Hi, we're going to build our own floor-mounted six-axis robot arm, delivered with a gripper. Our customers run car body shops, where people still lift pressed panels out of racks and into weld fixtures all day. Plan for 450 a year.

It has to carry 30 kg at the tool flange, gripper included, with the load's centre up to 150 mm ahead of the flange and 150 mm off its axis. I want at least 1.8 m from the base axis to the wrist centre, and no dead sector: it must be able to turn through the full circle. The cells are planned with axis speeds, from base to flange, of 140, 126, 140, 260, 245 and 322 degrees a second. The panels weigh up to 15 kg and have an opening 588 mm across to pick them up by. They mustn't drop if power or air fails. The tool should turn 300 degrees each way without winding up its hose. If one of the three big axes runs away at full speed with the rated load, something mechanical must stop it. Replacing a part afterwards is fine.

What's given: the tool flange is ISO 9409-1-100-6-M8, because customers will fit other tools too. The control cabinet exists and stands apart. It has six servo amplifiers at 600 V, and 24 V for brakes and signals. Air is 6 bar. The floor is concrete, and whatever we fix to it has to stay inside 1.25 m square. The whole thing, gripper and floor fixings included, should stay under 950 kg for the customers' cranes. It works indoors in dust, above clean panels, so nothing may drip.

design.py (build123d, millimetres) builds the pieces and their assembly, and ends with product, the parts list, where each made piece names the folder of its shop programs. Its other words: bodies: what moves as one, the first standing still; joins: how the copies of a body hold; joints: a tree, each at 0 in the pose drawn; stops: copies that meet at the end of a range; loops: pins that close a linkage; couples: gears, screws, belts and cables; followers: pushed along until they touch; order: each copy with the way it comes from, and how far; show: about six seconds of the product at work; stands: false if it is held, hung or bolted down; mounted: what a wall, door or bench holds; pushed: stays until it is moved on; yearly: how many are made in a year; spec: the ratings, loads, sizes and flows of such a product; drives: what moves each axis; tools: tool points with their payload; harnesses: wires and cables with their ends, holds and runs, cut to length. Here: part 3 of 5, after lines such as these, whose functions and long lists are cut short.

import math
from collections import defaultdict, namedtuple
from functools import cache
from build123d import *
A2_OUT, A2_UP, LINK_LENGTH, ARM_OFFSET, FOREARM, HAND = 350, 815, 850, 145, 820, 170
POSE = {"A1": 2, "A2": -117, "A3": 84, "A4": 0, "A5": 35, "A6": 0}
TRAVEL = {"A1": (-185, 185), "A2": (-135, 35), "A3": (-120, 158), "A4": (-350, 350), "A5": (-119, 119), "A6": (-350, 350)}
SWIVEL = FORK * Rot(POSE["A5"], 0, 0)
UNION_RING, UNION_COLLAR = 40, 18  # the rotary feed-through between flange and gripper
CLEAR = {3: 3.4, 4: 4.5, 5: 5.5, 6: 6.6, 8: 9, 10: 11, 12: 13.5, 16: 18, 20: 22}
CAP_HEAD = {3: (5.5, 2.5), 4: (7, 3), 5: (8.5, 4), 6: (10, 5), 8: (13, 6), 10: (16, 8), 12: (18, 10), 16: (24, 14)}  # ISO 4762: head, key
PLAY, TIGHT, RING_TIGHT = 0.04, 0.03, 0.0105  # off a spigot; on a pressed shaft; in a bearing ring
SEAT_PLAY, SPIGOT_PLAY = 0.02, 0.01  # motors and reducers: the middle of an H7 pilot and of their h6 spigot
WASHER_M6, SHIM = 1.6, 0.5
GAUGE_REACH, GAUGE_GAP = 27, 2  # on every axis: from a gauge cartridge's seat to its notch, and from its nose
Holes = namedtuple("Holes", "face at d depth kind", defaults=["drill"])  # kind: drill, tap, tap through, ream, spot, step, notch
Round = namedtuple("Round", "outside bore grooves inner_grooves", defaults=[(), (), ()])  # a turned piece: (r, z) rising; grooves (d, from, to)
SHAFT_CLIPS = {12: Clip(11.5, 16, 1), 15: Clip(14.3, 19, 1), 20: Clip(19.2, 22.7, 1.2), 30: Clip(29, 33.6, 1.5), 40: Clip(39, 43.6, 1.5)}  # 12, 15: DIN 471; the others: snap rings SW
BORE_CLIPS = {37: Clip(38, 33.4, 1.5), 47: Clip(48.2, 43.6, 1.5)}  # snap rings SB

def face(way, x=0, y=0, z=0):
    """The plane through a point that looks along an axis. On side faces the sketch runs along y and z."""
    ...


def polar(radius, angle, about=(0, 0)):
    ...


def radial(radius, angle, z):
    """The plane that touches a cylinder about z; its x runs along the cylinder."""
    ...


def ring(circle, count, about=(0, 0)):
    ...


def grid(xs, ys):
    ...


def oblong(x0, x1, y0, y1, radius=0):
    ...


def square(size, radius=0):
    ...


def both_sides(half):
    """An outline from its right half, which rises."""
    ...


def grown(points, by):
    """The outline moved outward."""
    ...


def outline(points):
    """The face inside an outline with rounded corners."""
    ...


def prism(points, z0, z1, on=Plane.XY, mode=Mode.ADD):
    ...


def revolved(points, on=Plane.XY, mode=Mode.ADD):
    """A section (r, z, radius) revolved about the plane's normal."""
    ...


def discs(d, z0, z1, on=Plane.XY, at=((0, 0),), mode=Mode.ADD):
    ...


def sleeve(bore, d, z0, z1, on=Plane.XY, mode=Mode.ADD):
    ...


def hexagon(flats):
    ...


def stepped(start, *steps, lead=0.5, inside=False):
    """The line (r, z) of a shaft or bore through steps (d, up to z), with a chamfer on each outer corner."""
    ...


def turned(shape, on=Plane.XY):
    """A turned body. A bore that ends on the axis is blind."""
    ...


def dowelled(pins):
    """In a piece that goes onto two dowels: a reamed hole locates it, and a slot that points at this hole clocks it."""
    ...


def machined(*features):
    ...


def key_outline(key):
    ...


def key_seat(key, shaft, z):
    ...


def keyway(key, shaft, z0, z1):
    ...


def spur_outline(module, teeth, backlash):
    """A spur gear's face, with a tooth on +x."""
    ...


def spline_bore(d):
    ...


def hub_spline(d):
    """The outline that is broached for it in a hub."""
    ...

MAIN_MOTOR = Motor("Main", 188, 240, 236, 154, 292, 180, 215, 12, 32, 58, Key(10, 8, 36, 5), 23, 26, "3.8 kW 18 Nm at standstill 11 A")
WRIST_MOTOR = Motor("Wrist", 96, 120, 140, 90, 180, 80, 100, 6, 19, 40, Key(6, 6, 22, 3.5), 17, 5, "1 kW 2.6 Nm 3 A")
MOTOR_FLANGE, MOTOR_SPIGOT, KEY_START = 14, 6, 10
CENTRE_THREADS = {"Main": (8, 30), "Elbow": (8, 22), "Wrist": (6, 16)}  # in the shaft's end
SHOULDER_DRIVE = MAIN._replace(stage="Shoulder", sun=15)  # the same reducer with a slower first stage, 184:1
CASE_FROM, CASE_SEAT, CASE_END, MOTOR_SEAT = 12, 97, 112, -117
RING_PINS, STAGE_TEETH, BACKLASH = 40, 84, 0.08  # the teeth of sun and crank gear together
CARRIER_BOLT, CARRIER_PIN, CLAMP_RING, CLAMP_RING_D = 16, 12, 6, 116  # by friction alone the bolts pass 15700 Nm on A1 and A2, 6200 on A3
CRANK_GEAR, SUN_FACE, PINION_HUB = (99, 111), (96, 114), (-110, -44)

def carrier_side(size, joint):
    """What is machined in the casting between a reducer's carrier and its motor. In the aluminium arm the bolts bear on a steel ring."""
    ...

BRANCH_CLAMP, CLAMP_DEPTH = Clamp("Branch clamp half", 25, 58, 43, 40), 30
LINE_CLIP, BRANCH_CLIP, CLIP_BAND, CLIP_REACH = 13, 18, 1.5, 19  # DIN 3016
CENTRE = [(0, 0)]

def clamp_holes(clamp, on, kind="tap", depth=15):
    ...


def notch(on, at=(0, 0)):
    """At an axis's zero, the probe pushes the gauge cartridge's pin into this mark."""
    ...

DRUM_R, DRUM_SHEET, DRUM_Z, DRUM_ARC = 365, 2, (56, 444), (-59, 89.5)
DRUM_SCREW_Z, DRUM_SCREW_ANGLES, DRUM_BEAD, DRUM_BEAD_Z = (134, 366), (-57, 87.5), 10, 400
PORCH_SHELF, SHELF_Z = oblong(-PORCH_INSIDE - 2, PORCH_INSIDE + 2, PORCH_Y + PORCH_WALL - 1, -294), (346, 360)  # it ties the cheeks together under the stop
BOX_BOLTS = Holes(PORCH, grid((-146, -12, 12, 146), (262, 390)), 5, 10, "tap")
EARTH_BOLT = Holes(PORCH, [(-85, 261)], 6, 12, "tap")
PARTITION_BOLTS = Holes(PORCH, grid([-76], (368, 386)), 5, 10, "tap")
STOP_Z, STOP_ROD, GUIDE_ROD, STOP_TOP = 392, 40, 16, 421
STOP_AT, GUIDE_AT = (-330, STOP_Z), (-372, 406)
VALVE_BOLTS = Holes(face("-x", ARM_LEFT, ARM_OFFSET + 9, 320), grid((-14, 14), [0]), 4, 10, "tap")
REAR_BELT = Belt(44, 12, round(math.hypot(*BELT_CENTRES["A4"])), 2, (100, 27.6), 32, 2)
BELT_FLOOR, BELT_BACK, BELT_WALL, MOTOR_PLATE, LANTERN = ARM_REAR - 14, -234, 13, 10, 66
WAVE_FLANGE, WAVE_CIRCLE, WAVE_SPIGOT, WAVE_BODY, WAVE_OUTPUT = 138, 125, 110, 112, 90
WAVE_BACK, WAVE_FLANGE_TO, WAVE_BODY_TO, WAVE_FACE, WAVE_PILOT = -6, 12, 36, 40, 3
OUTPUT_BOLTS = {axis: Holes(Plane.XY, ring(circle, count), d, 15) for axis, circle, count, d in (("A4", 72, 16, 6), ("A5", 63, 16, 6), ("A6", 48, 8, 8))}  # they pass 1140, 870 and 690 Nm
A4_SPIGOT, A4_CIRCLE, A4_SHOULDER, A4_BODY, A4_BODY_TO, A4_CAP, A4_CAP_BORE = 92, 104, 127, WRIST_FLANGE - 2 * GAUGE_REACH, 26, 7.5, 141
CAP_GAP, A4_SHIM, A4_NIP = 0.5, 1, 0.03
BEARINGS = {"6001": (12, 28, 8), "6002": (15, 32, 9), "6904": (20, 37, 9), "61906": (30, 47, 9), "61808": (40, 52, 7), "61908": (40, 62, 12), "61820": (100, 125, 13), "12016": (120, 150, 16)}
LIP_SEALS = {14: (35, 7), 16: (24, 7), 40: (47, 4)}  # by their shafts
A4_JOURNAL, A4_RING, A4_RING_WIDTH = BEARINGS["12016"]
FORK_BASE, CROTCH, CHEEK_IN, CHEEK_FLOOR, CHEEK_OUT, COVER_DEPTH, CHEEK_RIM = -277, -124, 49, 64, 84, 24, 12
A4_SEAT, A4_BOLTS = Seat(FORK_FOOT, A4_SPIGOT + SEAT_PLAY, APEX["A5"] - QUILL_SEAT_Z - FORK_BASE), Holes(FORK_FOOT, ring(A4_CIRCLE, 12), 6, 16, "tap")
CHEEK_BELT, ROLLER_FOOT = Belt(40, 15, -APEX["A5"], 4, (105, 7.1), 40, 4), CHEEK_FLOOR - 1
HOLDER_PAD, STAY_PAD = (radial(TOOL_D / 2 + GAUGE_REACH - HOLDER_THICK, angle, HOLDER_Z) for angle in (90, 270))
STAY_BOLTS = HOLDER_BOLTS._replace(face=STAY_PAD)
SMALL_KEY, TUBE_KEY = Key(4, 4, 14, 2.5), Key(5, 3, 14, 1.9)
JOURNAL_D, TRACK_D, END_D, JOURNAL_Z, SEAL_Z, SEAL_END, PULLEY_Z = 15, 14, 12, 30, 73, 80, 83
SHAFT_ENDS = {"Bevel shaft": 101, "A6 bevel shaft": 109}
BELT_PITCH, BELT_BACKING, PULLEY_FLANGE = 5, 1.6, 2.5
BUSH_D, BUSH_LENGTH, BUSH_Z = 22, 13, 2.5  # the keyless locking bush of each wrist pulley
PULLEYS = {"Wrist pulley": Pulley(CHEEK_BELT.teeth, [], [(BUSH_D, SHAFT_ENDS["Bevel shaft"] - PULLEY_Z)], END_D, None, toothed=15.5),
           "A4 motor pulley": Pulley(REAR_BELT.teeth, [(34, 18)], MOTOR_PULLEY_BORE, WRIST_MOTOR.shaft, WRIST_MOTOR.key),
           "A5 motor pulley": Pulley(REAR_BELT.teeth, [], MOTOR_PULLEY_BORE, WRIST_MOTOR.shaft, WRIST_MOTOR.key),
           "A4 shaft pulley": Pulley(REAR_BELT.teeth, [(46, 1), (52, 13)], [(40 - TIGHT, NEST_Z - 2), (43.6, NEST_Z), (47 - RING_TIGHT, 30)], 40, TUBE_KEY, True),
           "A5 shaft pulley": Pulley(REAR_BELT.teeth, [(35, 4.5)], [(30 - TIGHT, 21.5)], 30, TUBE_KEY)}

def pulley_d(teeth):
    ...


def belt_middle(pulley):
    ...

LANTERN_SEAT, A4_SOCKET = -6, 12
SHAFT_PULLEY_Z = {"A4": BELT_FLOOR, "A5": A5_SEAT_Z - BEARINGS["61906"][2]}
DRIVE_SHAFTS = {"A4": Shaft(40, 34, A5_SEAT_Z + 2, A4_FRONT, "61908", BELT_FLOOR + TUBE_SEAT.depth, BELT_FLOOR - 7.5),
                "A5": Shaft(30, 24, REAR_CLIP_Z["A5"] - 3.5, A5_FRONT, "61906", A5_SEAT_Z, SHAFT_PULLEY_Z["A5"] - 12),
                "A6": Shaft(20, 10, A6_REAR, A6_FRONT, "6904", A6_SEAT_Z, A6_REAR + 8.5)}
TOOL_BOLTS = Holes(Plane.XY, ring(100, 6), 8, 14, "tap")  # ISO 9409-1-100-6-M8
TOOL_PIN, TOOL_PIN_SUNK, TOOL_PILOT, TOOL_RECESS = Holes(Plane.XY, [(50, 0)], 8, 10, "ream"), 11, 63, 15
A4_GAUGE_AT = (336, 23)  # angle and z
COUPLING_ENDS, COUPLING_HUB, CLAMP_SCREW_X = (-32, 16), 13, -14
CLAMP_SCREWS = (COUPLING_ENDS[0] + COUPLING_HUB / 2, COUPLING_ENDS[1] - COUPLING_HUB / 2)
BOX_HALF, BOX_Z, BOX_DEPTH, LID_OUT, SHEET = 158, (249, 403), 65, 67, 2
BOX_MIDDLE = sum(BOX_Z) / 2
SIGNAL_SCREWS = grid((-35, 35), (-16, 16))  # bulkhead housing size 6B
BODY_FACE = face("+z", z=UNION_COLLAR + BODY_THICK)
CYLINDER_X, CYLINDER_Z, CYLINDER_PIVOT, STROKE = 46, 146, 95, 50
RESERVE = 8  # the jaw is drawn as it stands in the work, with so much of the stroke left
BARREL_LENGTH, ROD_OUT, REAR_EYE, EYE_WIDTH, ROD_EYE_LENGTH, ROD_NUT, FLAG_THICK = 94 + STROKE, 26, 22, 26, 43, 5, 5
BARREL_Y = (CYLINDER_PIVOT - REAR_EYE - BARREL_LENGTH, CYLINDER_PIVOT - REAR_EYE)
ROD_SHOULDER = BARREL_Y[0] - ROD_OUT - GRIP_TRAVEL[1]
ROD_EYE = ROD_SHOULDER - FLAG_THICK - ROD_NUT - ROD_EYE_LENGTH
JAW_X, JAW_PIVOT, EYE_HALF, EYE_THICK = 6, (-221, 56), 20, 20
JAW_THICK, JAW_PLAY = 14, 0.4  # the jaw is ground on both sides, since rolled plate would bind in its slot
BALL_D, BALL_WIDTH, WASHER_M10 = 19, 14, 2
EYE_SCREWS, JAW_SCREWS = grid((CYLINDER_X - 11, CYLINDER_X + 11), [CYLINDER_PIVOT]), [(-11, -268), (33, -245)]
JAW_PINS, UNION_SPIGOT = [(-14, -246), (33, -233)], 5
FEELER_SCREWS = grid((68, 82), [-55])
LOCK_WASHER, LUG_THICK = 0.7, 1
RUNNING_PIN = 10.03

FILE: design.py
SLIDER, SLIDER_LENGTH, SLIDER_UNDER = (-386, -296), 36, SHELF_Z[1] + 4
SLIDER_EDGE, TOOTH, TOOTH_TOP = oblong(-SLIDER_LENGTH / 2, SLIDER_LENGTH / 2, *SLIDER, 3), oblong(-12, 12, -342, -298, 3), 440
SLIDER_BORES = [Holes(face("+x", SLIDER_LENGTH / 2, y, z - SLIDER_UNDER), CENTRE, d + 0.5, SLIDER_LENGTH + 0.5, kind) for (y, z), d, kind in ((STOP_AT, STOP_ROD, "spot"), (GUIDE_AT, GUIDE_ROD, "drill"))]
A1_DAMPER_D, A1_DAMPER = 58, 70  # A1's 1400 J crush 44 of 49 mm at 32 kN, which is 10200 Nm, or 13000 with the slider's friction
JAW_BLOCK, JAW_HEIGHT = [(-26, -282, 3), (2, -282, 3), (2, -256, 9), (45, -256, 3), (45, -209, 3), (-26, -209, 3)], 34
JAW_SLOT = (JAW_X + JAW_THICK / 2, JAW_THICK + JAW_PLAY, 3.5)  # middle, width, floor
JAW_BLOCK_SCREWS, JAW_BLOCK_PINS = (Holes(face("-z"), [(x, -y) for x, y in at], 6, depth, kind) for at, depth, kind in ((JAW_SCREWS, 13, "tap"), (JAW_PINS, 11, "ream")))
JAW_BEARING = Holes(face("+x", 45), [(JAW_PIVOT[0], JAW_PIVOT[1] - BODY_FACE.origin.Z)], RUNNING_PIN, 71, "ream")


def make_trailing_stop():
    with BuildPart() as part:
        prism(SLIDER_EDGE, 0, STOP_TOP - SLIDER_UNDER)
        prism(TOOTH, 0, TOOTH_TOP - SLIDER_UNDER)
        machined(*SLIDER_BORES)
    return part.part


def make_jaw_block():
    x, width, floor = JAW_SLOT
    with BuildPart() as part:
        prism(JAW_BLOCK, 0, JAW_HEIGHT)
        prism(oblong(x - width / 2, x + width / 2, -300, 300), floor, JAW_HEIGHT, mode=Mode.SUBTRACT)
        machined(JAW_BLOCK_SCREWS, *dowelled(JAW_BLOCK_PINS), JAW_BEARING)
    return part.part


# ---------------------------------------------------------------- bent sheet
SOCKET_OUT = 41
BOX_LEFT = Plane((-BOX_HALF, BOX_MIDDLE, SOCKET_OUT), (0, -1, 0), (-1, 0, 0))
BOX_RIGHT = Plane((BOX_HALF, 367, SOCKET_OUT), (0, -1, 0), (1, 0, 0))
POWER_WINDOW, POWER_SCREWS = oblong(-56, 56, -17.5, 17.5, 3), grid((-65, 65), (-16, 16))  # bulkhead housing size 24B
# Its frame holds six crimp modules, one for each motor, with each contact in a chamber of its own
MODULE_PITCH, MODULE_WIDTH, MODULE_BACK, EARTH_CONTACT = 14.65, 34, -4, (49, 10)
MODULES = [(k - 2.5) * MODULE_PITCH for k in range(6)]
POWER_CONTACTS = [(middle + x, y) for middle in MODULES for x, y in grid((-3.6, 3.6), (-10, 0, 10))]
DATA_HOLE, DATA_SCREWS = 20, ring(28, 4)  # M23 square flange
BOARD_AT, BOARD_SIZE, BOARD_THICK, STANDOFF = (84, BOX_MIDDLE), (100, 136), 1.6, 8
BOARD_HOLES = grid((-30, 45), (-63, 63))
DATA_NETS = ["+24V", "GND", "RX_P", "RX_N", "TX_P", "TX_N"]
RESOLVER_NETS = {axis: [*(f"{line}_{axis}" for line in ("EXC_P", "EXC_N", "SIN_P", "SIN_N", "COS_P", "COS_N", "TEMP")), "GND", "SCREEN"] for axis in POSE}
# The motor and the resolver cables each enter by a gland that takes their screens to the box, on the two sides of a partition
Gland = namedtuple("Gland", "at thread flats bore")
GLANDS = {"power entry": Gland((-96, 306), 50, 55, 28), "box": Gland((-34, 306), 32, 36, 16)}
PARTITION_X, PARTITION_Z, PARTITION_FOOT, PARTITION_HEIGHT = -58, (BOX_Z[0] + 5, BOX_Z[1] - 5), (-85, 358), BOX_DEPTH - 2 * SHEET
BOARD_POSTS = [(BOARD_AT[0] + x, BOARD_AT[1] + y) for x, y in BOARD_HOLES]


def upstand(on, start, end, height, t):
    """A flange bent up along y of a plane, at an inside radius of one thickness; its outer face is x = 0."""
    section = [(-2 * t, 0), (0, 0, 2 * t), (0, height), (-t, height), (-t, t, t), (-2 * t, t)]
    prism(section, -start, -end, Plane(on.origin, on.x_dir, -on.y_dir))


def make_junction_box():
    """Its corner seams and its back are closed with sealant"""
    half_x, half_y = BOX_HALF - 2 * SHEET, BOX_MIDDLE - BOX_Z[0] - 2 * SHEET
    with BuildPart() as part:
        prism(oblong(-half_x, half_x, BOX_MIDDLE - half_y, BOX_MIDDLE + half_y), 0, SHEET)
        for side in (1, -1):
            upstand(Plane((side * BOX_HALF, BOX_MIDDLE, 0), (side, 0, 0), (0, 0, 1)), -half_y, half_y, BOX_DEPTH, SHEET)
            upstand(Plane((0, BOX_Z[side > 0], 0), (0, side, 0), (0, 0, 1)), -half_x, half_x, BOX_DEPTH, SHEET)
        prism(POWER_WINDOW, 0, -SHEET, BOX_LEFT, Mode.SUBTRACT)
        inside = face("+z", z=SHEET)
        machined(*[Holes(inside, [gland.at], gland.thread + 0.5, SHEET) for gland in GLANDS.values()])
        machined(Holes(inside, BOX_BOLTS.at + PARTITION_BOLTS.at, CLEAR[5], SHEET), Holes(inside, BOARD_POSTS, 4.2, SHEET), Holes(BOX_LEFT, POWER_SCREWS, CLEAR[4], SHEET),
                 Holes(BOX_RIGHT, CENTRE, DATA_HOLE, SHEET), Holes(BOX_RIGHT, DATA_SCREWS, CLEAR[3], SHEET), Holes(inside, EARTH_BOLT.at, CLEAR[6], SHEET))
    return part.part


def make_box_partition():
    (toe, foot_from), (low, high) = PARTITION_FOOT, PARTITION_Z
    with BuildPart() as part:
        prism(oblong(toe, PARTITION_X - 2 * SHEET, foot_from, high), 0, SHEET)
        upstand(face("+z", PARTITION_X), foot_from, high, 4 * SHEET, SHEET)
        prism(oblong(low, high, 3 * SHEET, PARTITION_HEIGHT), -SHEET, 0, face("+x", PARTITION_X))
        machined(Holes(face("+z", z=SHEET), PARTITION_BOLTS.at, CLEAR[5], SHEET))
    return part.part


def drum_band(r, low, high):
    start = Plane((0, 0, 0), (*polar(1, DRUM_ARC[0]), 0), (*polar(1, DRUM_ARC[0] - 90), 0))
    revolve(start * outline(oblong(r, r + DRUM_SHEET, low, high)), Axis.Z, DRUM_ARC[1] - DRUM_ARC[0])


def make_drum_bead():
    with BuildPart() as part:
        drum_band(DRUM_R + DRUM_SHEET, -DRUM_BEAD / 2, DRUM_BEAD / 2)
    return part.part


def make_drum_shell():
    with BuildPart() as part:
        drum_band(DRUM_R, *DRUM_Z)
        machined(*[Holes(radial(DRUM_R + DRUM_SHEET, a, 0), grid(DRUM_SCREW_Z, [0]), 7, 3) for a in DRUM_SCREW_ANGLES])
    return part.part


FEELER_X, FEELER_SHEET, FEELER_FOOT = 101, 3, (59, -66, -44)
FEELER_RAIL = [(-66, 70), (-100, 108), (-124, 108), (-176, 138), (-176, 160), (-122, 160), (-80, 140), (-44, 84), (-44, 70)]
# The flag is 5 wide: a switch sees it within 4 mm of its place, so neither a stalled jaw nor an empty one reads as shut. Slots set each switch along the stroke
FEELERS, FEELER_SET = Holes(face("+x", FEELER_X), [(-99, 125), (ROD_SHOULDER - FLAG_THICK / 2, CYLINDER_Z)], 12.5, FEELER_SHEET), 4
FEELER_SLOTS = [grown(oblong(y - FEELER_SET - 1, y + FEELER_SET + 1, z - 1, z + 1, 1), FEELERS.d / 2 - 1) for y, z in FEELERS.at]

def make_sensor_bracket():
    toe, y0, y1 = FEELER_FOOT
    with BuildPart() as part:
        prism(oblong(toe, FEELER_X - 2 * FEELER_SHEET, y0, y1), 0, FEELER_SHEET, BODY_FACE)
        upstand(face("+z", FEELER_X, 0, BODY_FACE.origin.Z), y0, y1, 36, FEELER_SHEET)
        prism(FEELER_RAIL, -FEELER_SHEET, 0, FEELERS.face)
        for slot in FEELER_SLOTS:
            prism(slot, -FEELER_SHEET, 0, FEELERS.face, Mode.SUBTRACT)
        machined(Holes(BODY_FACE.offset(FEELER_SHEET), FEELER_SCREWS, CLEAR[5], FEELER_SHEET))
    return part.part


def make_resolver_board():
    with BuildPart() as part:
        with BuildSketch():
            Rectangle(*BOARD_SIZE)
            with Locations(*BOARD_HOLES):
                Circle(1.6, mode=Mode.SUBTRACT)
        extrude(amount=BOARD_THICK)
    return part.part


# ---------------------------------------------------------------- bought: servo motors; z is 0 at the flange, the shaft points up
MOTOR_BEARING, SOCKET_HEIGHT, SOCKET_REACH = 14, 22, 26


def motor_section(flats, diagonal):
    a, b = flats / 2, diagonal / math.sqrt(2) - flats / 2
    return both_sides([(b, -a, 5), (a, -b, 5), (a, b, 5), (b, a, 5)])


def motor_stack(m):
    return -m.body + 38, -38


def motor_bearings(m):
    return -4 - MOTOR_BEARING, -m.body


def motor_sockets(m):
    """Where the power and the resolver socket stand."""
    return [face("+y", 0, m.size / 2, -m.body + 28), face("+y", 0, m.cap / 2, -m.length + 17)]


def bolt_channels(m):
    for k in range(4):
        prism(oblong(m.circle / 2 - m.bolt, m.circle, -m.bolt, m.bolt, m.bolt), -MOTOR_FLANGE, -m.length, Plane.XY.rotated((0, 0, 45 + 90 * k)), Mode.SUBTRACT)


def make_motor_housing(m):
    with BuildPart() as part:
        prism(motor_section(m.size, m.diagonal), -m.body, 0)
        bolt_channels(m)
        for turn, y in grid(range(0, 360, 90), (-0.32 * m.size, 0.32 * m.size)) if m is MAIN_MOTOR else ():  # flutes beside the corners
            prism(oblong(m.size / 2 - 1.5, m.size, y - 1.5, y + 1.5), -m.body, -MOTOR_FLANGE, Plane.XY.rotated((0, 0, turn)), Mode.SUBTRACT)
        r = (m.spigot - SPIGOT_PLAY) / 2
        revolved([(0, 0), (r, 0), (r, 1.5), (r - 1.6, 1.5), (r - 1.6, 4.2), (r, 4.2), (r, MOTOR_SPIGOT - 0.5), (r - 0.5, MOTOR_SPIGOT), (0, MOTOR_SPIGOT)])
        discs(m.size - 16, -m.body + 18, -22, mode=Mode.SUBTRACT)
        discs(m.shaft + 0.2, -m.body, MOTOR_SPIGOT, mode=Mode.SUBTRACT)
        discs(2 * m.shaft, -m.body, -4, mode=Mode.SUBTRACT)
        machined(Holes(Plane.XY, ring(m.circle, 4), CLEAR[m.bolt], MOTOR_FLANGE))
    return part.part


def make_motor_cap(m):
    with BuildPart() as part:
        prism(motor_section(m.cap, m.diagonal * m.cap / m.size), -m.length, -m.body)
        rims = part.edges().group_by(Axis.Z)
        chamfer(rims[0] + rims[-1] if m.cap < m.size else rims[0], 2)
        bolt_channels(m)
        discs(m.cap - 14, -m.length + 4, -m.body, mode=Mode.SUBTRACT)
    return part.part


def make_motor_boss():
    """The cover over the shaft's rear end, by which an axis is wound free."""
    with BuildPart() as part:
        revolved([(0, 0), (24, 0), (24, 5), (20, 5), (20, 14, 3), (0, 14)])
    return part.part


def make_motor_stator(m):
    low, high = motor_stack(m)
    with BuildPart() as part:
        sleeve(m.size / 2 + 1.5, m.size - 16, low, high)
        revolved(oblong(m.size / 4 + 3, m.size / 2 - 12, low - 14, high + 14, 4))
    return part.part


def make_motor_rotor(m):
    (low, high), (front, rear) = motor_stack(m), motor_bearings(m)
    with BuildPart() as part:
        turned(Round(stepped(-m.length + 6, (m.shaft, rear + MOTOR_BEARING), (m.shaft + 6, low), (m.size / 2, high), (m.shaft + 6, front), (m.shaft, m.shaft_length))))
        key_seat(m.key, m.shaft, KEY_START + m.key.length / 2)
        machined(Holes(face("+z", z=m.shaft_length), CENTRE, *CENTRE_THREADS[m.name]))
    return part.part


def make_ring(bore, d, width):
    with BuildPart() as part:
        turned(Round(stepped(0, (d, width), lead=0.3), stepped(0, (bore, width), lead=0.3, inside=True)))
    return part.part


def make_motor_bearing(m):
    return make_ring(m.shaft + PLAY, 2 * m.shaft, MOTOR_BEARING)


def make_motor_brake(m):
    """Magnet body, friction disc and end plate."""
    length = m.length - m.body - 18
    with BuildPart() as part:
        turned(Round(stepped(0, (m.cap - 20, 4), (m.cap - 30, 8), (m.cap - 20, length)), stepped(0, (m.shaft + 1, length), inside=True)))
    return part.part


def make_motor_resolver(m):
    return make_ring(m.shaft + 0.6, 52, 12)


def make_motor_socket(m):
    d = m.plug
    with BuildPart() as part:
        prism(square(d + 3, 4), 0, 4)
        discs(d - 1, 4, SOCKET_HEIGHT)
        turned(Round(stepped(-d / 2 - 1, (d + 1, SOCKET_REACH), lead=1.5)), face("+x", z=SOCKET_HEIGHT))
    return part.part


# ---------------------------------------------------------------- bought: reducers
MAIN_BEARINGS, BEARING_WIDTH, CYCLOID_DISCS, DISC_THICK, ECCENTRIC, CRANK_D = (26, 72), 16, (42, 57.5), 14.5, 1.5, 30
CASE_RING, CARRIER_RING, MOTOR_RING = 105, 4, 2.85


def crank_places(size, turn=0):
    return [polar(size.module * STAGE_TEETH / 2, turn + 120 * k) for k in range(3)]


def make_reducer_case(size):
    gear_room = size.module * (2 * STAGE_TEETH - SHOULDER_DRIVE.sun + 2) + 3
    with BuildPart() as part:
        turned(Round(stepped(CASE_FROM, (size.body, size.flange_from), (size.flange, CASE_SEAT), (size.body - SPIGOT_PLAY, CASE_END), lead=1),
                     stepped(CASE_FROM, (size.carrier + 16, MAIN_BEARINGS[0] + BEARING_WIDTH), (size.carrier, MAIN_BEARINGS[1]), (size.carrier + 16, CRANK_GEAR[0]), (gear_room, CASE_END), inside=True),
                     [(size.body - 4.8, CASE_RING - 2, CASE_RING + 2), (size.body - 2, CASE_FROM + 6, CASE_FROM + 7.5)]))
        machined(Holes(face("+z", z=CASE_SEAT), ring(size.case_circle, size.case_bolts), CLEAR[size.bolt], CASE_SEAT - size.flange_from))
    return part.part


def make_reducer_carrier(size):
    (first, second), d = MAIN_BEARINGS, size.carrier - SPIGOT_PLAY
    with BuildPart() as part:
        turned(Round(stepped(0, (d, first), (d - 20, first + BEARING_WIDTH)), grooves=[(size.carrier - 4.8, CARRIER_RING - 2, CARRIER_RING + 2)]))
        turned(Round(stepped(second, (d - 20, second + BEARING_WIDTH), (d, CRANK_GEAR[0] - 3))))
        discs(40, first, second, at=[(1.2 * x, 1.2 * y) for x, y in crank_places(size, 60)])
        discs(36, 0, CASE_END, mode=Mode.SUBTRACT)
        discs(CRANK_D + PLAY, 32, CASE_END, at=crank_places(size), mode=Mode.SUBTRACT)
        side = carrier_side(size, face("-z"))
        machined(side.bolts._replace(d=CARRIER_BOLT, depth=25), side.pin)
    return part.part


def make_reducer_bearing(size):
    return make_ring(size.carrier - 20, size.carrier + 16, BEARING_WIDTH)


def make_reducer_seal(size):
    r = size.carrier / 2
    with BuildPart() as part:
        revolved([(r + 1, 0), (r + 8, 0), (r + 8, 10), (r + 6, 10), (r + 6, 2), (r + 3, 2), (r + 2, 8), (r, 7)])
    return part.part


def make_reducer_disc(size):
    """Cycloid disc; the ring's pins and the cranks' needle rollers are left out"""
    lobes = RING_PINS - 1
    with BuildPart() as part:
        rim = [polar(size.carrier / 2 - ECCENTRIC * (2.1 - math.cos(k * math.pi / 2)), k * 90 / lobes, (ECCENTRIC, 0)) for k in range(-1, 4 * lobes)]
        extrude(Face(Wire([Edge.make_three_point_arc(*rim[k:k + 3]) for k in range(0, 4 * lobes, 2)])), DISC_THICK)
        discs(46, 0, DISC_THICK, at=[(0, 0), *[(1.2 * x, 1.2 * y) for x, y in crank_places(size, 60)]], mode=Mode.SUBTRACT)
        discs(CRANK_D + 9, 0, DISC_THICK, at=crank_places(size), mode=Mode.SUBTRACT)
    return part.part


def make_reducer_crank(size):
    with BuildPart() as part:
        turned(Round(stepped(33, (CRANK_D, MAIN_BEARINGS[0] + BEARING_WIDTH + 0.1), (CRANK_D + 8, MAIN_BEARINGS[1] - 0.1), (CRANK_D, CRANK_GEAR[1]))))
        extrude(Plane.XY.offset(CRANK_GEAR[0]) * spur_outline(size.module, STAGE_TEETH - size.sun, BACKLASH), CRANK_GEAR[1] - CRANK_GEAR[0])
    return part.part


def make_wave_case():
    with BuildPart() as part:
        turned(Round(stepped(WAVE_BACK, (WAVE_SPIGOT - SPIGOT_PLAY, 0), (WAVE_FLANGE, WAVE_FLANGE_TO), (WAVE_BODY - SPIGOT_PLAY, WAVE_BODY_TO)),
                     stepped(WAVE_BACK, (42 + PLAY, 2), (82, 22), (100 + PLAY, 32), (WAVE_OUTPUT + 0.4, WAVE_BODY_TO), inside=True)))
        machined(Holes(face("+z", z=WAVE_FLANGE_TO), ring(WAVE_CIRCLE, 8), CLEAR[6], WAVE_FLANGE_TO))
    return part.part


def make_a4_case():
    with BuildPart() as part:
        turned(Round(stepped(-WAVE_PILOT, (A4_SPIGOT - SPIGOT_PLAY, 0), (A4_JOURNAL, A4_RING_WIDTH + A4_SHIM), (A4_SHOULDER, A4_RING_WIDTH + 4), (A4_BODY, A4_BODY_TO)),
                     stepped(-WAVE_PILOT, (82, 0), (50 + PLAY, 2.5), (82, A4_BODY_TO), inside=True)))
        machined(Holes(face("+z", z=A4_BODY_TO), A4_BOLTS.at, CLEAR[6], A4_BODY_TO), notch(radial(A4_BODY / 2, *A4_GAUGE_AT)))
    return part.part


def make_wave_output(axis):
    """Flexspline cup, on A5 and A6 with the inner ring of the crossed-roller bearing."""
    cup = [(81.6, A4_BODY_TO + 0.5)] if axis == "A4" else [(81.6, 22.05), (100, 31.95)]
    with BuildPart() as part:
        turned(Round(stepped(3, *cup, (WAVE_OUTPUT - PLAY, WAVE_FACE), lead=0.3), stepped(3, (80, 24), (52 if axis == "A4" else 20, WAVE_FACE), lead=0.3, inside=True)))
        machined(OUTPUT_BOLTS[axis]._replace(face=face("+z", z=WAVE_FACE)))
    return part.part


def make_wave_generator(axis):
    cam = [(42, 2.1), (79.6, 16)]
    with BuildPart() as part:
        if axis == "A4":
            d = DRIVE_SHAFTS[axis].d
            turned(Round(stepped(0, (50, 2.55), cam[1], (60, 23.95), (50, 38)), stepped(0, (d + 2, A4_SOCKET), (spline_bore(d), 38), lead=1, inside=True)))
            prism(hub_spline(d), A4_SOCKET, 38, mode=Mode.SUBTRACT)
        elif axis == "A5":
            turned(Round(stepped(CHEEK_FLOOR + WAVE_FLANGE_TO - SHAFT_ENDS["Bevel shaft"], (END_D, WAVE_BACK), *cam)))
        else:
            turned(Round(stepped(-18, (26, WAVE_BACK), *cam), stepped(-18, (spline_bore(END_D), 16), lead=1, inside=True)))
            prism(hub_spline(END_D), -18, 16, mode=Mode.SUBTRACT)
    return part.part


# ---------------------------------------------------------------- bought: standard parts
BUTTON_HEAD = {5: (9.5, 2.75, 3), 6: (10.5, 3.3, 4)}  # ISO 7380: head, height, key


def shank(d, length):
    lead = min(0.6, 0.12 * d)
    return [(0, -length), (d / 2 - lead, -length), (d / 2, lead - length), (d / 2, 0)]


def make_screw(d, length):
    head, key = CAP_HEAD[d]
    with BuildPart() as part:
        revolved([*shank(d, length), (head / 2, 0), (head / 2, 0.9 * d), (head / 2 - 0.09 * d, d), (0, d)])
        prism(hexagon(key), 0.45 * d, d, mode=Mode.SUBTRACT)
    return part.part


def make_button_screw(d, length):
    head, height, key = BUTTON_HEAD[d]
    with BuildPart() as part:
        revolved([*shank(d, length), (head / 2, 0), (head / 2, 0.3 * height, 1), (0.62 * key, height), (0, height)])
        prism(hexagon(key), 0.4 * height, height, mode=Mode.SUBTRACT)
    return part.part


def make_base_bolt():
    with BuildPart() as part:
        revolved([*shank(20, 55), (0, 0)])
        prism(hexagon(30), 0, 12.5)
    return part.part


def make_nut(d, flats, height):
    with BuildPart() as part:
        prism(hexagon(flats), 0, height)
        discs(d, 0, height, mode=Mode.SUBTRACT)
    return part.part


def make_lock_nut():
    with BuildPart() as part:
        add(make_nut(10, 16, 8.4))
        sleeve(10, 15, 8.4, 11.4)
    return part.part


def make_pin(d, length, over=0.012):
    """over: the middle of its tolerance, m6 unless it is given."""
    with BuildPart() as part:
        turned(Round(stepped(0, (d + over, length), lead=d / 10)))
    return part.part


def make_diamond_pin(d, length, shank):
    """Beside a pilot it sets the angle only: its f7 head bears on two narrow lands that lie across the line to the pilot"""
    waist, neck = 0.36 * d, shank - 1.5
    flanks = [(waist, 0), polar(d, 120, (waist, 0)), (d, d), (d, -d), polar(d, -120, (waist, 0))]
    with BuildPart() as part:
        add(make_pin(d, length))
        sleeve(d - 0.025, d + 1, neck, length, mode=Mode.SUBTRACT)
        for turn in (0, 180):
            prism(flanks, neck, length, Plane.XY.rotated((0, 0, turn)), Mode.SUBTRACT)
    return part.part


def make_studded(thread, length, d, height):
    """A buffer or a damper."""
    with BuildPart() as part:
        revolved([*shank(thread, length), (d / 2, 0), (d / 2, height, d / 10), (0, height)])
    return part.part


def make_a1_damper():
    """Its foot grips the rod."""
    with BuildPart() as part:
        turned(Round(stepped(0, (A1_DAMPER_D, A1_DAMPER)), stepped(0, (STOP_ROD - 0.05, 4), (STOP_ROD + 1, A1_DAMPER), lead=0.3, inside=True)))
    return part.part


GAUGE_THREAD = 13


def make_gauge(reach, head):
    """Its nose guides the pin to just over the notch. The pin isn't drawn"""
    nose = GAUGE_GAP - reach
    with BuildPart() as part:
        turned(Round(stepped(nose, (6, -GAUGE_THREAD), (8, 0), *[(14, head)] * (head > 0))))
        prism(hexagon(5 if head else 4), head - 4, head, mode=Mode.SUBTRACT)
    return part.part


def make_standoff():
    with BuildPart() as part:
        sleeve(3, 4.2, 0, STANDOFF)
    return part.part


def make_lid_spacer():
    with BuildPart() as part:
        revolved([*shank(5, 9), (0, 0)])
        prism(hexagon(8), 0, LID_OUT - SHEET)
        machined(Holes(face("+z", z=LID_OUT - SHEET), CENTRE, 5, 12))
    return part.part


def make_key(key):
    with BuildPart() as part:
        prism(key_outline(key), -key.sunk, key.height - key.sunk)
    return part.part


def make_bearing_ring(number, outer):
    """The balls are drawn as a bead of the outer ring, in the inner ring's track."""
    bore, d, width = BEARINGS[number]
    race, start, end = bore + 0.32 * (d - bore), 0.35 * width, 0.65 * width
    with BuildPart() as part:
        if outer:
            turned(Round(stepped(0, (d, width), lead=0.3), stepped(0, (race + PLAY, start + 0.02), (race - 1.2 + PLAY, end - 0.02), (race + PLAY, width), lead=0.1, inside=True)))
        else:
            turned(Round(stepped(0, (race, width), lead=0.1), stepped(0, (bore - RING_TIGHT, width), lead=0.3, inside=True), [(race - 1.2, start, end)]))
    return part.part


def make_set_screw(d, length):
    with BuildPart() as part:
        revolved([*shank(d, length), (0, 0)])
        prism(hexagon(d / 2), -0.4 * d, 0, mode=Mode.SUBTRACT)
    return part.part


def make_coupling():
    """Each hub is slit opposite its keyway, and has a clamp screw M4 across the slit."""
    d, (start, end) = DRIVE_SHAFTS["A6"].d, COUPLING_ENDS
    bellows = start + COUPLING_HUB, end - COUPLING_HUB
    with BuildPart() as part:
        turned(Round(stepped(start, (40, end)), stepped(start, (WRIST_MOTOR.shaft, bellows[0]), (27, bellows[1]), (d, end), lead=0.3, inside=True), [(32, z, z + 2) for z in range(*bellows, 4)]))
        keyway(WRIST_MOTOR.key, WRIST_MOTOR.shaft, start, bellows[0])
        keyway(TUBE_KEY, d, bellows[1], end)
        for z in CLAMP_SCREWS:
            seat = face("-y", CLAMP_SCREW_X, -7, z)
            prism(oblong(-20, 0, -0.5, 0.5), z - COUPLING_HUB / 2, z + COUPLING_HUB / 2, mode=Mode.SUBTRACT)
            discs(8, 0, 15, seat, mode=Mode.SUBTRACT)
            discs(4, -14, 0, seat)
            discs(CAP_HEAD[4][0], 0, 4, seat)
            prism(hexagon(CAP_HEAD[4][1]), 1.8, 4, seat, Mode.SUBTRACT)
    return part.part


def make_locking_bush():
    """Its two taper rings and four screws are drawn as one"""
    screws = ring((END_D + BUSH_D) / 2, 4)
    with BuildPart() as part:
        turned(Round(stepped(0, (BUSH_D, BUSH_LENGTH), lead=0.3), stepped(0, (END_D, BUSH_LENGTH), lead=0.3, inside=True)))
        discs(4.3, BUSH_LENGTH, BUSH_LENGTH + 2.5, at=screws)
        for x, y in screws:
            prism(hexagon(2), 1, 2.5, face("+z", x, y, BUSH_LENGTH), Mode.SUBTRACT)
    return part.part


def make_earth_lug():
    with BuildPart() as part:
        prism([(-18, -3), (-6, -3), (-4, -5.5, 2), (5.5, -5.5, 5), (5.5, 5.5, 5), (-4, 5.5, 2), (-6, 3), (-18, 3)], 0, LUG_THICK)
        discs(CLEAR[6], 0, LUG_THICK, mode=Mode.SUBTRACT)
        discs(5.4, 10, 18, face("-x", z=2.8))
        discs(3.4, 10, 18, face("-x", z=2.8), mode=Mode.SUBTRACT)
    return part.part


def make_circlip(clip):
    with BuildPart() as part:
        sleeve(*sorted((clip.groove, clip.edge)), 0, clip.thickness)
        prism(oblong(0, 30, -1, 1), 0, clip.thickness, mode=Mode.SUBTRACT)
    return part.part


def make_lip_seal(shaft):
    (d, width), r = LIP_SEALS[shaft], shaft / 2
    rim = (d + TIGHT) / 2
    with BuildPart() as part:
        revolved([(r + 0.6, width), (rim, width), (rim, 0), (rim - 1, 0), (rim - 1, width - 1), (r + 1.4, width - 1), (r + 1, 0.5), (r, 1)])
    return part.part


def make_o_ring(bore, cord):
    with BuildPart() as part:
        Torus((bore + cord) / 2, cord / 2)
    return part.part


BELT_PLANES = {axis: z - belt_middle(PULLEYS[f"{axis} shaft pulley"]) for axis, z in SHAFT_PULLEY_Z.items()}
Roller = namedtuple("Roller", "name belt rise grip screw")  # rise: from its foot to the belt's middle
CHEEK_ROLLER = Roller("Cheek tension roller", CHEEK_BELT, PULLEY_Z + belt_middle(PULLEYS["Wrist pulley"]) - ROLLER_FOOT, 31, 40)
REAR_ROLLERS = {axis: Roller(f"{axis} tension roller", REAR_BELT, BELT_PLANES[axis] - BELT_BACK, screw - 9, screw) for axis, screw in (("A4", 40), ("A5", 20))}


def belt_face(belt, thickness):
    """What the belt's inside or back encloses, round both pulleys and under the roller."""
    r, roller = pulley_d(belt.teeth) / 2 + 0.02, belt.roller
    reach, near, far = r + BELT_BACKING + belt.roller_d / 2, (0, 0), (belt.span, 0)
    first, second = (math.degrees(math.atan2(roller[1], roller[0] - c[0]) + hand * math.acos(reach / math.dist(c, roller))) for c, hand in ((near, 1), (far, -1)))
    arcs = [[polar(radius, a, centre) for a in angles] for centre, radius, angles in
            ((near, r + thickness, (first, 180, 270)), (far, r + thickness, (270, 0, second)), (roller, reach - r - thickness, (second + 180, 270, first + 180)))]
    return Face(Wire([edge for arc, following in zip(arcs, arcs[1:] + arcs[:1]) for edge in (Edge.make_three_point_arc(*arc), Edge.make_line(arc[-1], following[0]))]))


def make_belt(belt):
    """Belts are drawn without their teeth"""
    with BuildPart() as part:
        with BuildSketch():
            add(belt_face(belt, BELT_BACKING))
            add(belt_face(belt, 0), mode=Mode.SUBTRACT)
        extrude(amount=belt.width / 2, both=True)
    return part.part


def make_tension_roller(roller):
    """The roller and the post that it turns on are drawn as one"""
    belt, flange = roller.belt, roller.belt.roller_d + 5
    low, high = (roller.rise + side * (belt.width / 2 + 0.75) for side in (-1, 1))
    with BuildPart() as part:
        turned(Round(stepped(0, (12 + 3 * belt.throw, low - 1), (flange, low), (belt.roller_d, high), (flange, high + 1), lead=0.3)))
        for d, floor in ((CLEAR[6], 0), (11, roller.grip)):
            discs(d, floor, high + 1, at=[(-belt.throw, 0)], mode=Mode.SUBTRACT)
    return part.part


def make_clamp_half(clamp):
    with BuildPart() as part:
        prism(oblong(-clamp.width / 2, clamp.width / 2, -CLAMP_DEPTH / 2, CLAMP_DEPTH / 2, 6), 0, clamp.height / 2)
        discs(clamp.bore, -CLAMP_DEPTH, CLAMP_DEPTH, face("+y", z=clamp.height / 2), mode=Mode.SUBTRACT)
        machined(clamp_holes(clamp, face("-z"), "drill", clamp.height)._replace(d=CLEAR[6]))
    return part.part


def make_cable_clip(bore):
    with BuildPart() as part:
        prism(oblong(-7, CLIP_REACH, -7.5, 7.5), 0, CLIP_BAND)
        sleeve(bore, bore + 2.8, -7.5, 7.5, face("+y", CLIP_REACH, 0, CLIP_BAND + bore / 2))
        machined(Holes(face("+z", z=CLIP_BAND), CENTRE, CLEAR[6], CLIP_BAND))
    return part.part


# ---------------------------------------------------------------- bought: connectors and pneumatics
Hood = namedtuple("Hood", "length flange width base height gland gland_length screws")
POWER_HOOD, SIGNAL_HOOD = Hood(120, 140, 44, 27, 78, 34, 44, POWER_SCREWS), Hood(80, 80, 44, 20, 44, 26, 36, SIGNAL_SCREWS)
DATA_AXIS, DATA_END, AIR_AXIS, AIR_END, LATCH_X = 24, 74, 28, 78, 16
VALVE = oblong(-20, 20, -34, 34, 3)
VALVE_HEIGHT = 36
CYLINDER_SIZE, SENSOR_Z, GLAND_THREAD, GLAND_LENGTH = 47, (-20, 52), 8, 22
PORTS = Holes(face("+x", CYLINDER_X + CYLINDER_SIZE / 2, 0, CYLINDER_Z), grid((BARREL_Y[0] + 14, BARREL_Y[1] - 14), [0]), 9.7, 7)  # G1/8
PORT_PITCH, PORT_VALVE = 0.907, 22


def make_hood_socket(hood):
    with BuildPart() as part:
        prism(oblong(-hood.length / 2, hood.length / 2, -hood.width / 2, hood.width / 2, 4), 0, hood.base)
        prism(oblong(-hood.flange / 2, hood.flange / 2, -hood.width / 2, hood.width / 2, 4), 0, 7)
        prism(oblong(18 - hood.flange / 2, hood.flange / 2 - 18, -14, 14, 2), -SHEET, 0)
        if hood is POWER_HOOD:
            for x in MODULES:
                prism(oblong(x - MODULE_PITCH / 2 + 0.2, x + MODULE_PITCH / 2 - 0.2, -MODULE_WIDTH / 2, MODULE_WIDTH / 2), MODULE_BACK, 0)
        discs(5, -hood.width / 2 - 4, hood.width / 2 + 4, Plane.XZ, [(LATCH_X, hood.base - 6)])
        machined(Holes(face("-z"), hood.screws, 4, 10))
    return part.part


def make_hood_plug(hood):
    half, top = hood.length / 2, hood.base + hood.height
    with BuildPart() as part:
        prism(oblong(-half, half, -hood.width / 2, hood.width / 2, 6), hood.base, top)
        fillet(part.edges().group_by(Axis.Z)[-1], 5)
        outlet = face("+x", half, 0, top - 0.8 * hood.gland)
        prism(hexagon(hood.gland), -2, 12, outlet)
        turned(Round(stepped(0, (hood.gland - 2, hood.gland_length), lead=3)), outlet)
        for side in (1, -1):  # the locking lever, on the socket's studs
            prism([(26, hood.base - 17, 9), (26, hood.base + 34, 9), (-1.5 * half, hood.base + 22, 5), (-1.5 * half, hood.base + 8, 5)], side * hood.width / 2, side * (hood.width / 2 + 2.5), Plane.XZ)
        discs(10, -hood.width / 2, hood.width / 2, Plane.XZ, [(8 - 1.5 * half, hood.base + 15)])
        discs(9, -hood.width / 2 - 4, hood.width / 2 + 4, Plane.XZ, [(0, hood.base + 22)])
        discs(5.1, -hood.width, hood.width, Plane.XZ, [(LATCH_X, hood.base - 6)], Mode.SUBTRACT)
    return part.part


def make_data_socket():
    with BuildPart() as part:
        prism(square(26, 3), 0, 8)
        discs(DATA_HOLE - 1, -SHEET, 0)
        machined(Holes(face("-z"), DATA_SCREWS, 3, 7))
    return part.part


def make_data_plug():
    with BuildPart() as part:
        revolved([(0, 8), (13, 8), (13, DATA_AXIS + 13, 6), (0, DATA_AXIS + 13)])
        turned(Round(stepped(0, (20, 44), (23, 60), (17, DATA_END), lead=1)), face("+x", z=DATA_AXIS))
    return part.part


def make_gland(gland):
    with BuildPart() as part:
        turned(Round(stepped(-GLAND_THREAD, (gland.thread, 0), (gland.flats - 2, GLAND_LENGTH))))
        for z in (0, 10):
            prism(hexagon(gland.flats), z, z + 7)
        for d, z in ((gland.thread - 6, 10), (gland.bore, GLAND_LENGTH)):
            discs(d, -GLAND_THREAD, z, mode=Mode.SUBTRACT)
    return part.part


def make_air_inlet():
    with BuildPart() as part:
        discs(16, -16, 0)
        prism(hexagon(24), 0, 10)
        revolved([(0, 10), (11, 10), (11, AIR_AXIS + 11, 5), (0, AIR_AXIS + 11)])
        turned(Round(stepped(0, (15, 26), (19, 40), (14, 48), (21, 68), (15, AIR_END), lead=1)), face("+x", z=AIR_AXIS))
        discs(6, -16, AIR_AXIS + 2, mode=Mode.SUBTRACT)
        discs(7, -4, AIR_END, face("+x", z=AIR_AXIS), mode=Mode.SUBTRACT)
    return part.part


def make_valve():
    with BuildPart() as part:
        prism(VALVE, 0, VALVE_HEIGHT)
        machined(Holes(face("+z", z=VALVE_HEIGHT), VALVE_BOLTS.at, CLEAR[4], VALVE_HEIGHT))
    return part.part


UNION = SWIVEL * Pos(0, 0, HAND)
UNION_D, UNION_NECK, STAY_THICK, COUPLING_LENGTH = 125, 116, 4, 36
UNION_BLOCK = radial(96, 125, 17)
UNION_INLET = Plane(UNION_BLOCK.from_local_coords((0, 50, 0)), (0, 0, 1), -UNION_BLOCK.y_dir)


def union_pins():
    """The tool's side carries both pins, and the flange keeps the standard's open hole."""
    return [TOOL_PIN._replace(face=end, depth=TOOL_PIN_SUNK + 1) for end in (face("-z"), face("+z", z=UNION_RING + UNION_COLLAR))]


def make_union_rotor():
    """It turns with the flange, and passes its pilot and pin (ISO 9409-1-100-6-M8) on to the gripper, whose lines leave its collar."""
    top = face("+z", z=UNION_RING + UNION_COLLAR)
    nose = top.origin.Z + UNION_SPIGOT
    with BuildPart() as part:
        turned(Round(stepped(-6, (TOOL_PILOT - PLAY, 0), (UNION_D, 3), (UNION_NECK - PLAY, UNION_RING - 4), (UNION_D, top.origin.Z), (TOOL_PILOT - PLAY, nose)), stepped(-6, (40, nose), inside=True)))
        machined(Holes(top, TOOL_BOLTS.at, CLEAR[8], top.origin.Z), *union_pins())
    return part.part


def make_union_ring():
    """It stands still: its torque arm reaches back to a pad of the swivel housing."""
    pad = Plane(Pos(0, 0, -HAND) * STAY_PAD.location)
    with BuildPart() as part:
        turned(Round(stepped(3.05, (150, UNION_RING - 4.05), lead=2), stepped(3.05, (UNION_NECK, UNION_RING - 4.05), inside=True)))
        prism(oblong(-20, 18, 50, 76, 3), -50, 19, UNION_BLOCK)
        prism(oblong(-7, 76, -15, 15, 4), 0, STAY_THICK, pad)
        prism(oblong(54, 76, -15, 15, 4), -10, 0, pad)
        machined(Holes(pad.offset(STAY_THICK), STAY_BOLTS.at, CLEAR[5], STAY_THICK))
        discs(25, -10, 0, UNION_INLET, mode=Mode.SUBTRACT)
    return part.part


def make_hose_coupling():
    with BuildPart() as part:
        turned(Round(stepped(-9, (25, 0), (34, 18), (30, COUPLING_LENGTH), lead=1)))
    return part.part


def make_cylinder():
    """Tie-rod cylinder, bore 32 (ISO 15552), with a rear eye."""
    along, (front, rear) = face("+y", CYLINDER_X, 0, CYLINDER_Z), BARREL_Y
    with BuildPart() as part:
        for start in (front, rear - 28):
            prism(square(CYLINDER_SIZE, 5), start, start + 28, along)
        discs(36, front, rear, along)
        discs(6, front - 3, rear + 3, along, grid((-16.25, 16.25), (-16.25, 16.25)))
        discs(30, front - 18, front, along)
        prism(square(CYLINDER_SIZE - 2, 5), rear, rear + 8, along)
        prism([(rear, -10), (CYLINDER_PIVOT + 10, -10, 10), (CYLINDER_PIVOT + 10, 10, 10), (rear, 10)], -EYE_WIDTH / 2, EYE_WIDTH / 2, face("+x", CYLINDER_X, 0, CYLINDER_Z))
        discs(32, front + 28, front + 48 + STROKE, along, mode=Mode.SUBTRACT)
        discs(12.1, front - 18, front + 28, along, mode=Mode.SUBTRACT)
        discs(4, *[y for y, _ in PORTS.at], along, [(13, 0)], Mode.SUBTRACT)
        machined(PORTS, PORTS._replace(d=5, depth=13), Holes(face("+x", CYLINDER_X + EYE_WIDTH / 2), [(CYLINDER_PIVOT, CYLINDER_Z)], 10.05, EYE_WIDTH))
    return part.part


def make_port_valve():
    """A non-return valve in the rear port, which the front port's pressure opens through a tee and a pilot tube. Its poppet isn't drawn"""
    (front, _), (rear, _) = PORTS.at
    pilot = face("+y", PORTS.face.origin.X + 9, 0, CYLINDER_Z)
    with BuildPart() as part:
        discs(PORTS.d, -PORTS.depth, 0, PORTS.face, PORTS.at)
        discs(16, 0, PORT_VALVE - 6, PORTS.face, PORTS.at)
        for y in (front, rear):
            prism(hexagon(13), PORT_VALVE - 6, PORT_VALVE, PORTS.face.shift_origin(PORTS.face.from_local_coords((y, 0))))
        turned(Round(stepped(front, (10, front + 22), (4, rear - 22), (10, rear))), pilot)
        discs(4, -PORTS.depth, PORT_VALVE, PORTS.face, PORTS.at, Mode.SUBTRACT)
    return part.part


def make_rod_eye_ball():
    with BuildPart() as part:
        Sphere(BALL_D / 2)
        sleeve(10, BALL_D + 1, -BALL_WIDTH / 2, BALL_WIDTH / 2, mode=Mode.INTERSECT)
    return part.part


def make_piston_rod():
    along, piston, nut, eye = face("+y", CYLINDER_X, 0, CYLINDER_Z), BARREL_Y[0] + 28 + RESERVE, ROD_SHOULDER - FLAG_THICK, ROD_EYE + ROD_EYE_LENGTH
    with BuildPart() as part:
        discs(31.9, piston, piston + 20, along)
        discs(12, ROD_SHOULDER, piston, along)
        prism(oblong(-20, 33.5, -13, 13, 1), nut, ROD_SHOULDER, along)  # switch flag: its edge passes 1.5 before the switches
        prism(hexagon(17), eye, nut, along)
        discs(15, ROD_EYE + 13, eye, along)
        discs(28, -5.25, 5.25, face("+x", CYLINDER_X, ROD_EYE, CYLINDER_Z))
        with Locations(face("+x", CYLINDER_X, ROD_EYE, CYLINDER_Z)):
            Sphere((BALL_D + PLAY) / 2, mode=Mode.SUBTRACT)
    return part.part


def make_proximity_switch():
    with BuildPart() as part:
        turned(Round(stepped(SENSOR_Z[0], (12, 36), (9, SENSOR_Z[1]))))
    return part.part


# ================================================================ where each copy sits, and when it is fitted
# Screws are grade 10.9, and 12.9 in the reducers; all go in with thread locker. A1 to A3 and the bevels run in oil,
# and the faces of the wrist and the belt housing get liquid gasket
PLACES, BODIES = defaultdict(list), defaultdict(list)
ORDER, JOINS, JOINTS, COUPLES, MOTORS = [], [], [], [], {}
OVER = Rot(180, 0, 0)
WAVE_RATIO = {"A4": 80, "A5": 80, "A6": 50}


def point(frame, *at):
    return [round(v, 4) for v in (frame * Pos(*at)).position]


def way(frame, *along):
    return [round(v, 6) for v in ((frame * Pos(*(along or (0, 0, 1)))).position - frame.position).normalized()]

def place(piece, body, at):
    PLACES[piece].append(at)
    BODIES[body].append(name := f"{piece}-{len(PLACES[piece])}")
    return name


def put(steps, names, frame, travel, along=(0, 0, 1)):
    """One step: the copies come from so far along the frame's z."""
    steps.append({"put": names, "from": way(frame, *[math.copysign(1, travel) * v for v in along]), "travel": abs(travel)} if steps else {"put": names})


def and_then(steps, move):
    """The last step's way in has one more straight move."""
    step = steps.pop()
    steps.append({"put": step["put"], "path": [[step["travel"] * v for v in step["from"]], move]})


def put_group(steps, name, group, frame, travel):
    steps.append({"group": name, "steps": group})
    put(steps, ["@" + name], frame, travel)


def fit(steps, piece, body, at, travel=40, along=(0, 0, 1), pressed=None):
    put(steps, [name := place(piece, body, at)], at, travel, along)
    if pressed:
        JOINS.append([name, pressed, "press"])
    return name


def fit_all(steps, piece, body, frame, points, z=0, travel=40):
    put(steps, names := [place(piece, body, frame * Pos(x, y, z)) for x, y in points], frame, travel)
    return names


def screw_in(steps, piece, body, frame, holes, grip=0, travel=16):
    return fit_all(steps, piece, body, frame * holes.face.location, holes.at, grip, travel)


def bolt(steps, body, frame, holes, grip, length, beyond=2):
    screw_in(steps, f"Screw M{holes.d}x{length}", body, frame, holes, grip, length + beyond)


def fit_key(steps, key, body, frame, shaft, d, z):
    return fit(steps, f"Key {key.width}x{key.height}x{key.length}", body, frame * radial(d / 2, 0, z).location, 8, pressed=shaft)


def fit_bearing(steps, number, at, travel, inner, outer):
    """inner, outer: the body of each ring, and its seat if it is tight there."""
    rings = [place(f"Bearing {number} {which} ring", body, at) for which, (body, _) in (("inner", inner), ("outer", outer))]
    JOINS.extend([name, seat, "press"] for name, (_, seat) in zip(rings, (inner, outer)) if seat)
    put(steps, rings, at, travel)


def fit_pins(steps, body, frame, holes, length, into, sunk=None, kind="Pin"):
    """Dowels, driven half their length into their holes."""
    pins = screw_in(steps, f"{kind} {holes.d}x{length}", body, frame, holes, -(sunk or length / 2), length)
    JOINS.extend([pin, into, "press"] for pin in pins)


def bolt_with_washers(steps, body, frame, holes, grip, length):
    for first in (0, 1):
        screw_in(steps, "Washer M6", body, frame, holes._replace(at=holes.at[first::2]), grip)
    bolt(steps, body, frame, holes, grip + WASHER_M6, length)


def fit_circlip(steps, d, body, frame, z, side=1, travel=60):
    """It bears on the face at z, from above or below."""
    clip, kind = (SHAFT_CLIPS[d], "Shaft") if d in SHAFT_CLIPS else (BORE_CLIPS[d], "Bore")
    fit(steps, f"{kind} circlip {d}", body, frame * Pos(0, 0, z - clip.thickness * (side < 0)), side * travel)


def fit_o_ring(steps, bore, cord, body, at):
    steps.append({"put": [place(f"O-ring {bore:g}x{cord}", body, at)], "in_place": "opened"})  # stretched over the spigot


def fit_clip(hold, bore, body, at, travel):
    clip = fit(ORDER, f"Cable clip {bore}", body, at, travel)
    HOLDS[hold] = {"by": clip, "after": clip, "at": point(at, CLIP_REACH, 0, CLIP_BAND + bore / 2), "along": way(at, 0, 1, 0)}


def fit_branch_clip(hold, body, frame, holes):
    fit_clip(hold, BRANCH_CLIP, body, frame * holes.face.location, 20)
    bolt(ORDER, body, frame, holes, CLIP_BAND, 12)


def fit_clamp(hold, clamp, body, frame, holes, clip=0):
    """The lower half. clip: the side on which a clip for the tool's lines will lie under the screw."""
    at = frame * holes.face.location
    HOLDS[hold] = {"by": fit(ORDER, clamp.name, body, at, 10), "at": point(at, 0, 0, clamp.height / 2), "along": way(at, 0, 1, 0)}
    OPEN_CLAMPS[hold] = clamp, body, frame, holes, clip


def close_clamps(*holds):
    """The upper halves, once the harness lies in the lower ones."""
    for hold in holds:
        clamp, body, frame, holes, clip = OPEN_CLAMPS.pop(hold)
        at = frame * holes.face.location
        HOLDS[hold]["after"] = fit(ORDER, clamp.name, body, at * Pos(0, 0, clamp.height) * OVER, -10)
        if hold == "skirt":
            and_then(ORDER, [0, 0, 400])
        if clip:
            fit_clip(hold + " clip", LINE_CLIP, body, at * Rot(0, 0, 90 - 90 * clip) * Pos(clamp.pitch / 2, 0, clamp.height + CLIP_BAND) * OVER, -20)
        for x, y in holes.at:
            bolt(ORDER, body, frame, holes._replace(at=[(x, y)]), clamp.height + CLIP_BAND * (x * clip > 0), clamp.height + 12)


def hinge(name, on, frame, moves=None):
    limits = {"range": [end - POSE[name] for end in TRAVEL[name]]} if name in TRAVEL else {}
    JOINTS.append({"name": name, "type": "hinge", "on": on, "moves": moves or name, "at": point(frame, 0, 0, 0), "axis": way(frame), **limits})


def couple(follows, drive, between, **how):
    COUPLES.append({"follows": follows, "drive": drive, "between": between, **how})


def servo(axis, m, body, turning, at, shaft_turn=0, socket_turn=0):
    """The steps that make ready one motor with its key."""
    name, shaft = f"{m.name} motor", at * Rot(0, 0, shaft_turn)
    sockets = [at * on.location * Rot(0, 0, socket_turn) for on in motor_sockets(m)]
    parts = [place(f"{name} {part}", body, at) for part in ("stator", "housing", "cap")]
    parts += [place(f"{name} bearing", body, at * Pos(0, 0, z)) for z in motor_bearings(m)]
    parts += [place(f"{name} brake", body, at * Pos(0, 0, -m.length + 18)), place(f"{name} resolver", body, at * Pos(0, 0, -m.length + 6))]
    parts += [place(f"{name} boss", body, at * face("-z", z=-m.length).location)] if m is not WRIST_MOTOR else []
    plugs, rotor = [place(f"{name} socket", body, on) for on in sockets], place(f"{name} rotor", turning, shaft)
    steps = [{"put": [*parts, *plugs, rotor]}]
    fit_key(steps, m.key, turning, shaft, rotor, m.shaft, KEY_START + m.key.length / 2)
    MOTORS[axis] = {"size": m, "stator": parts[0], "rotor": rotor, "sockets": list(zip(plugs, sockets))}
    return steps
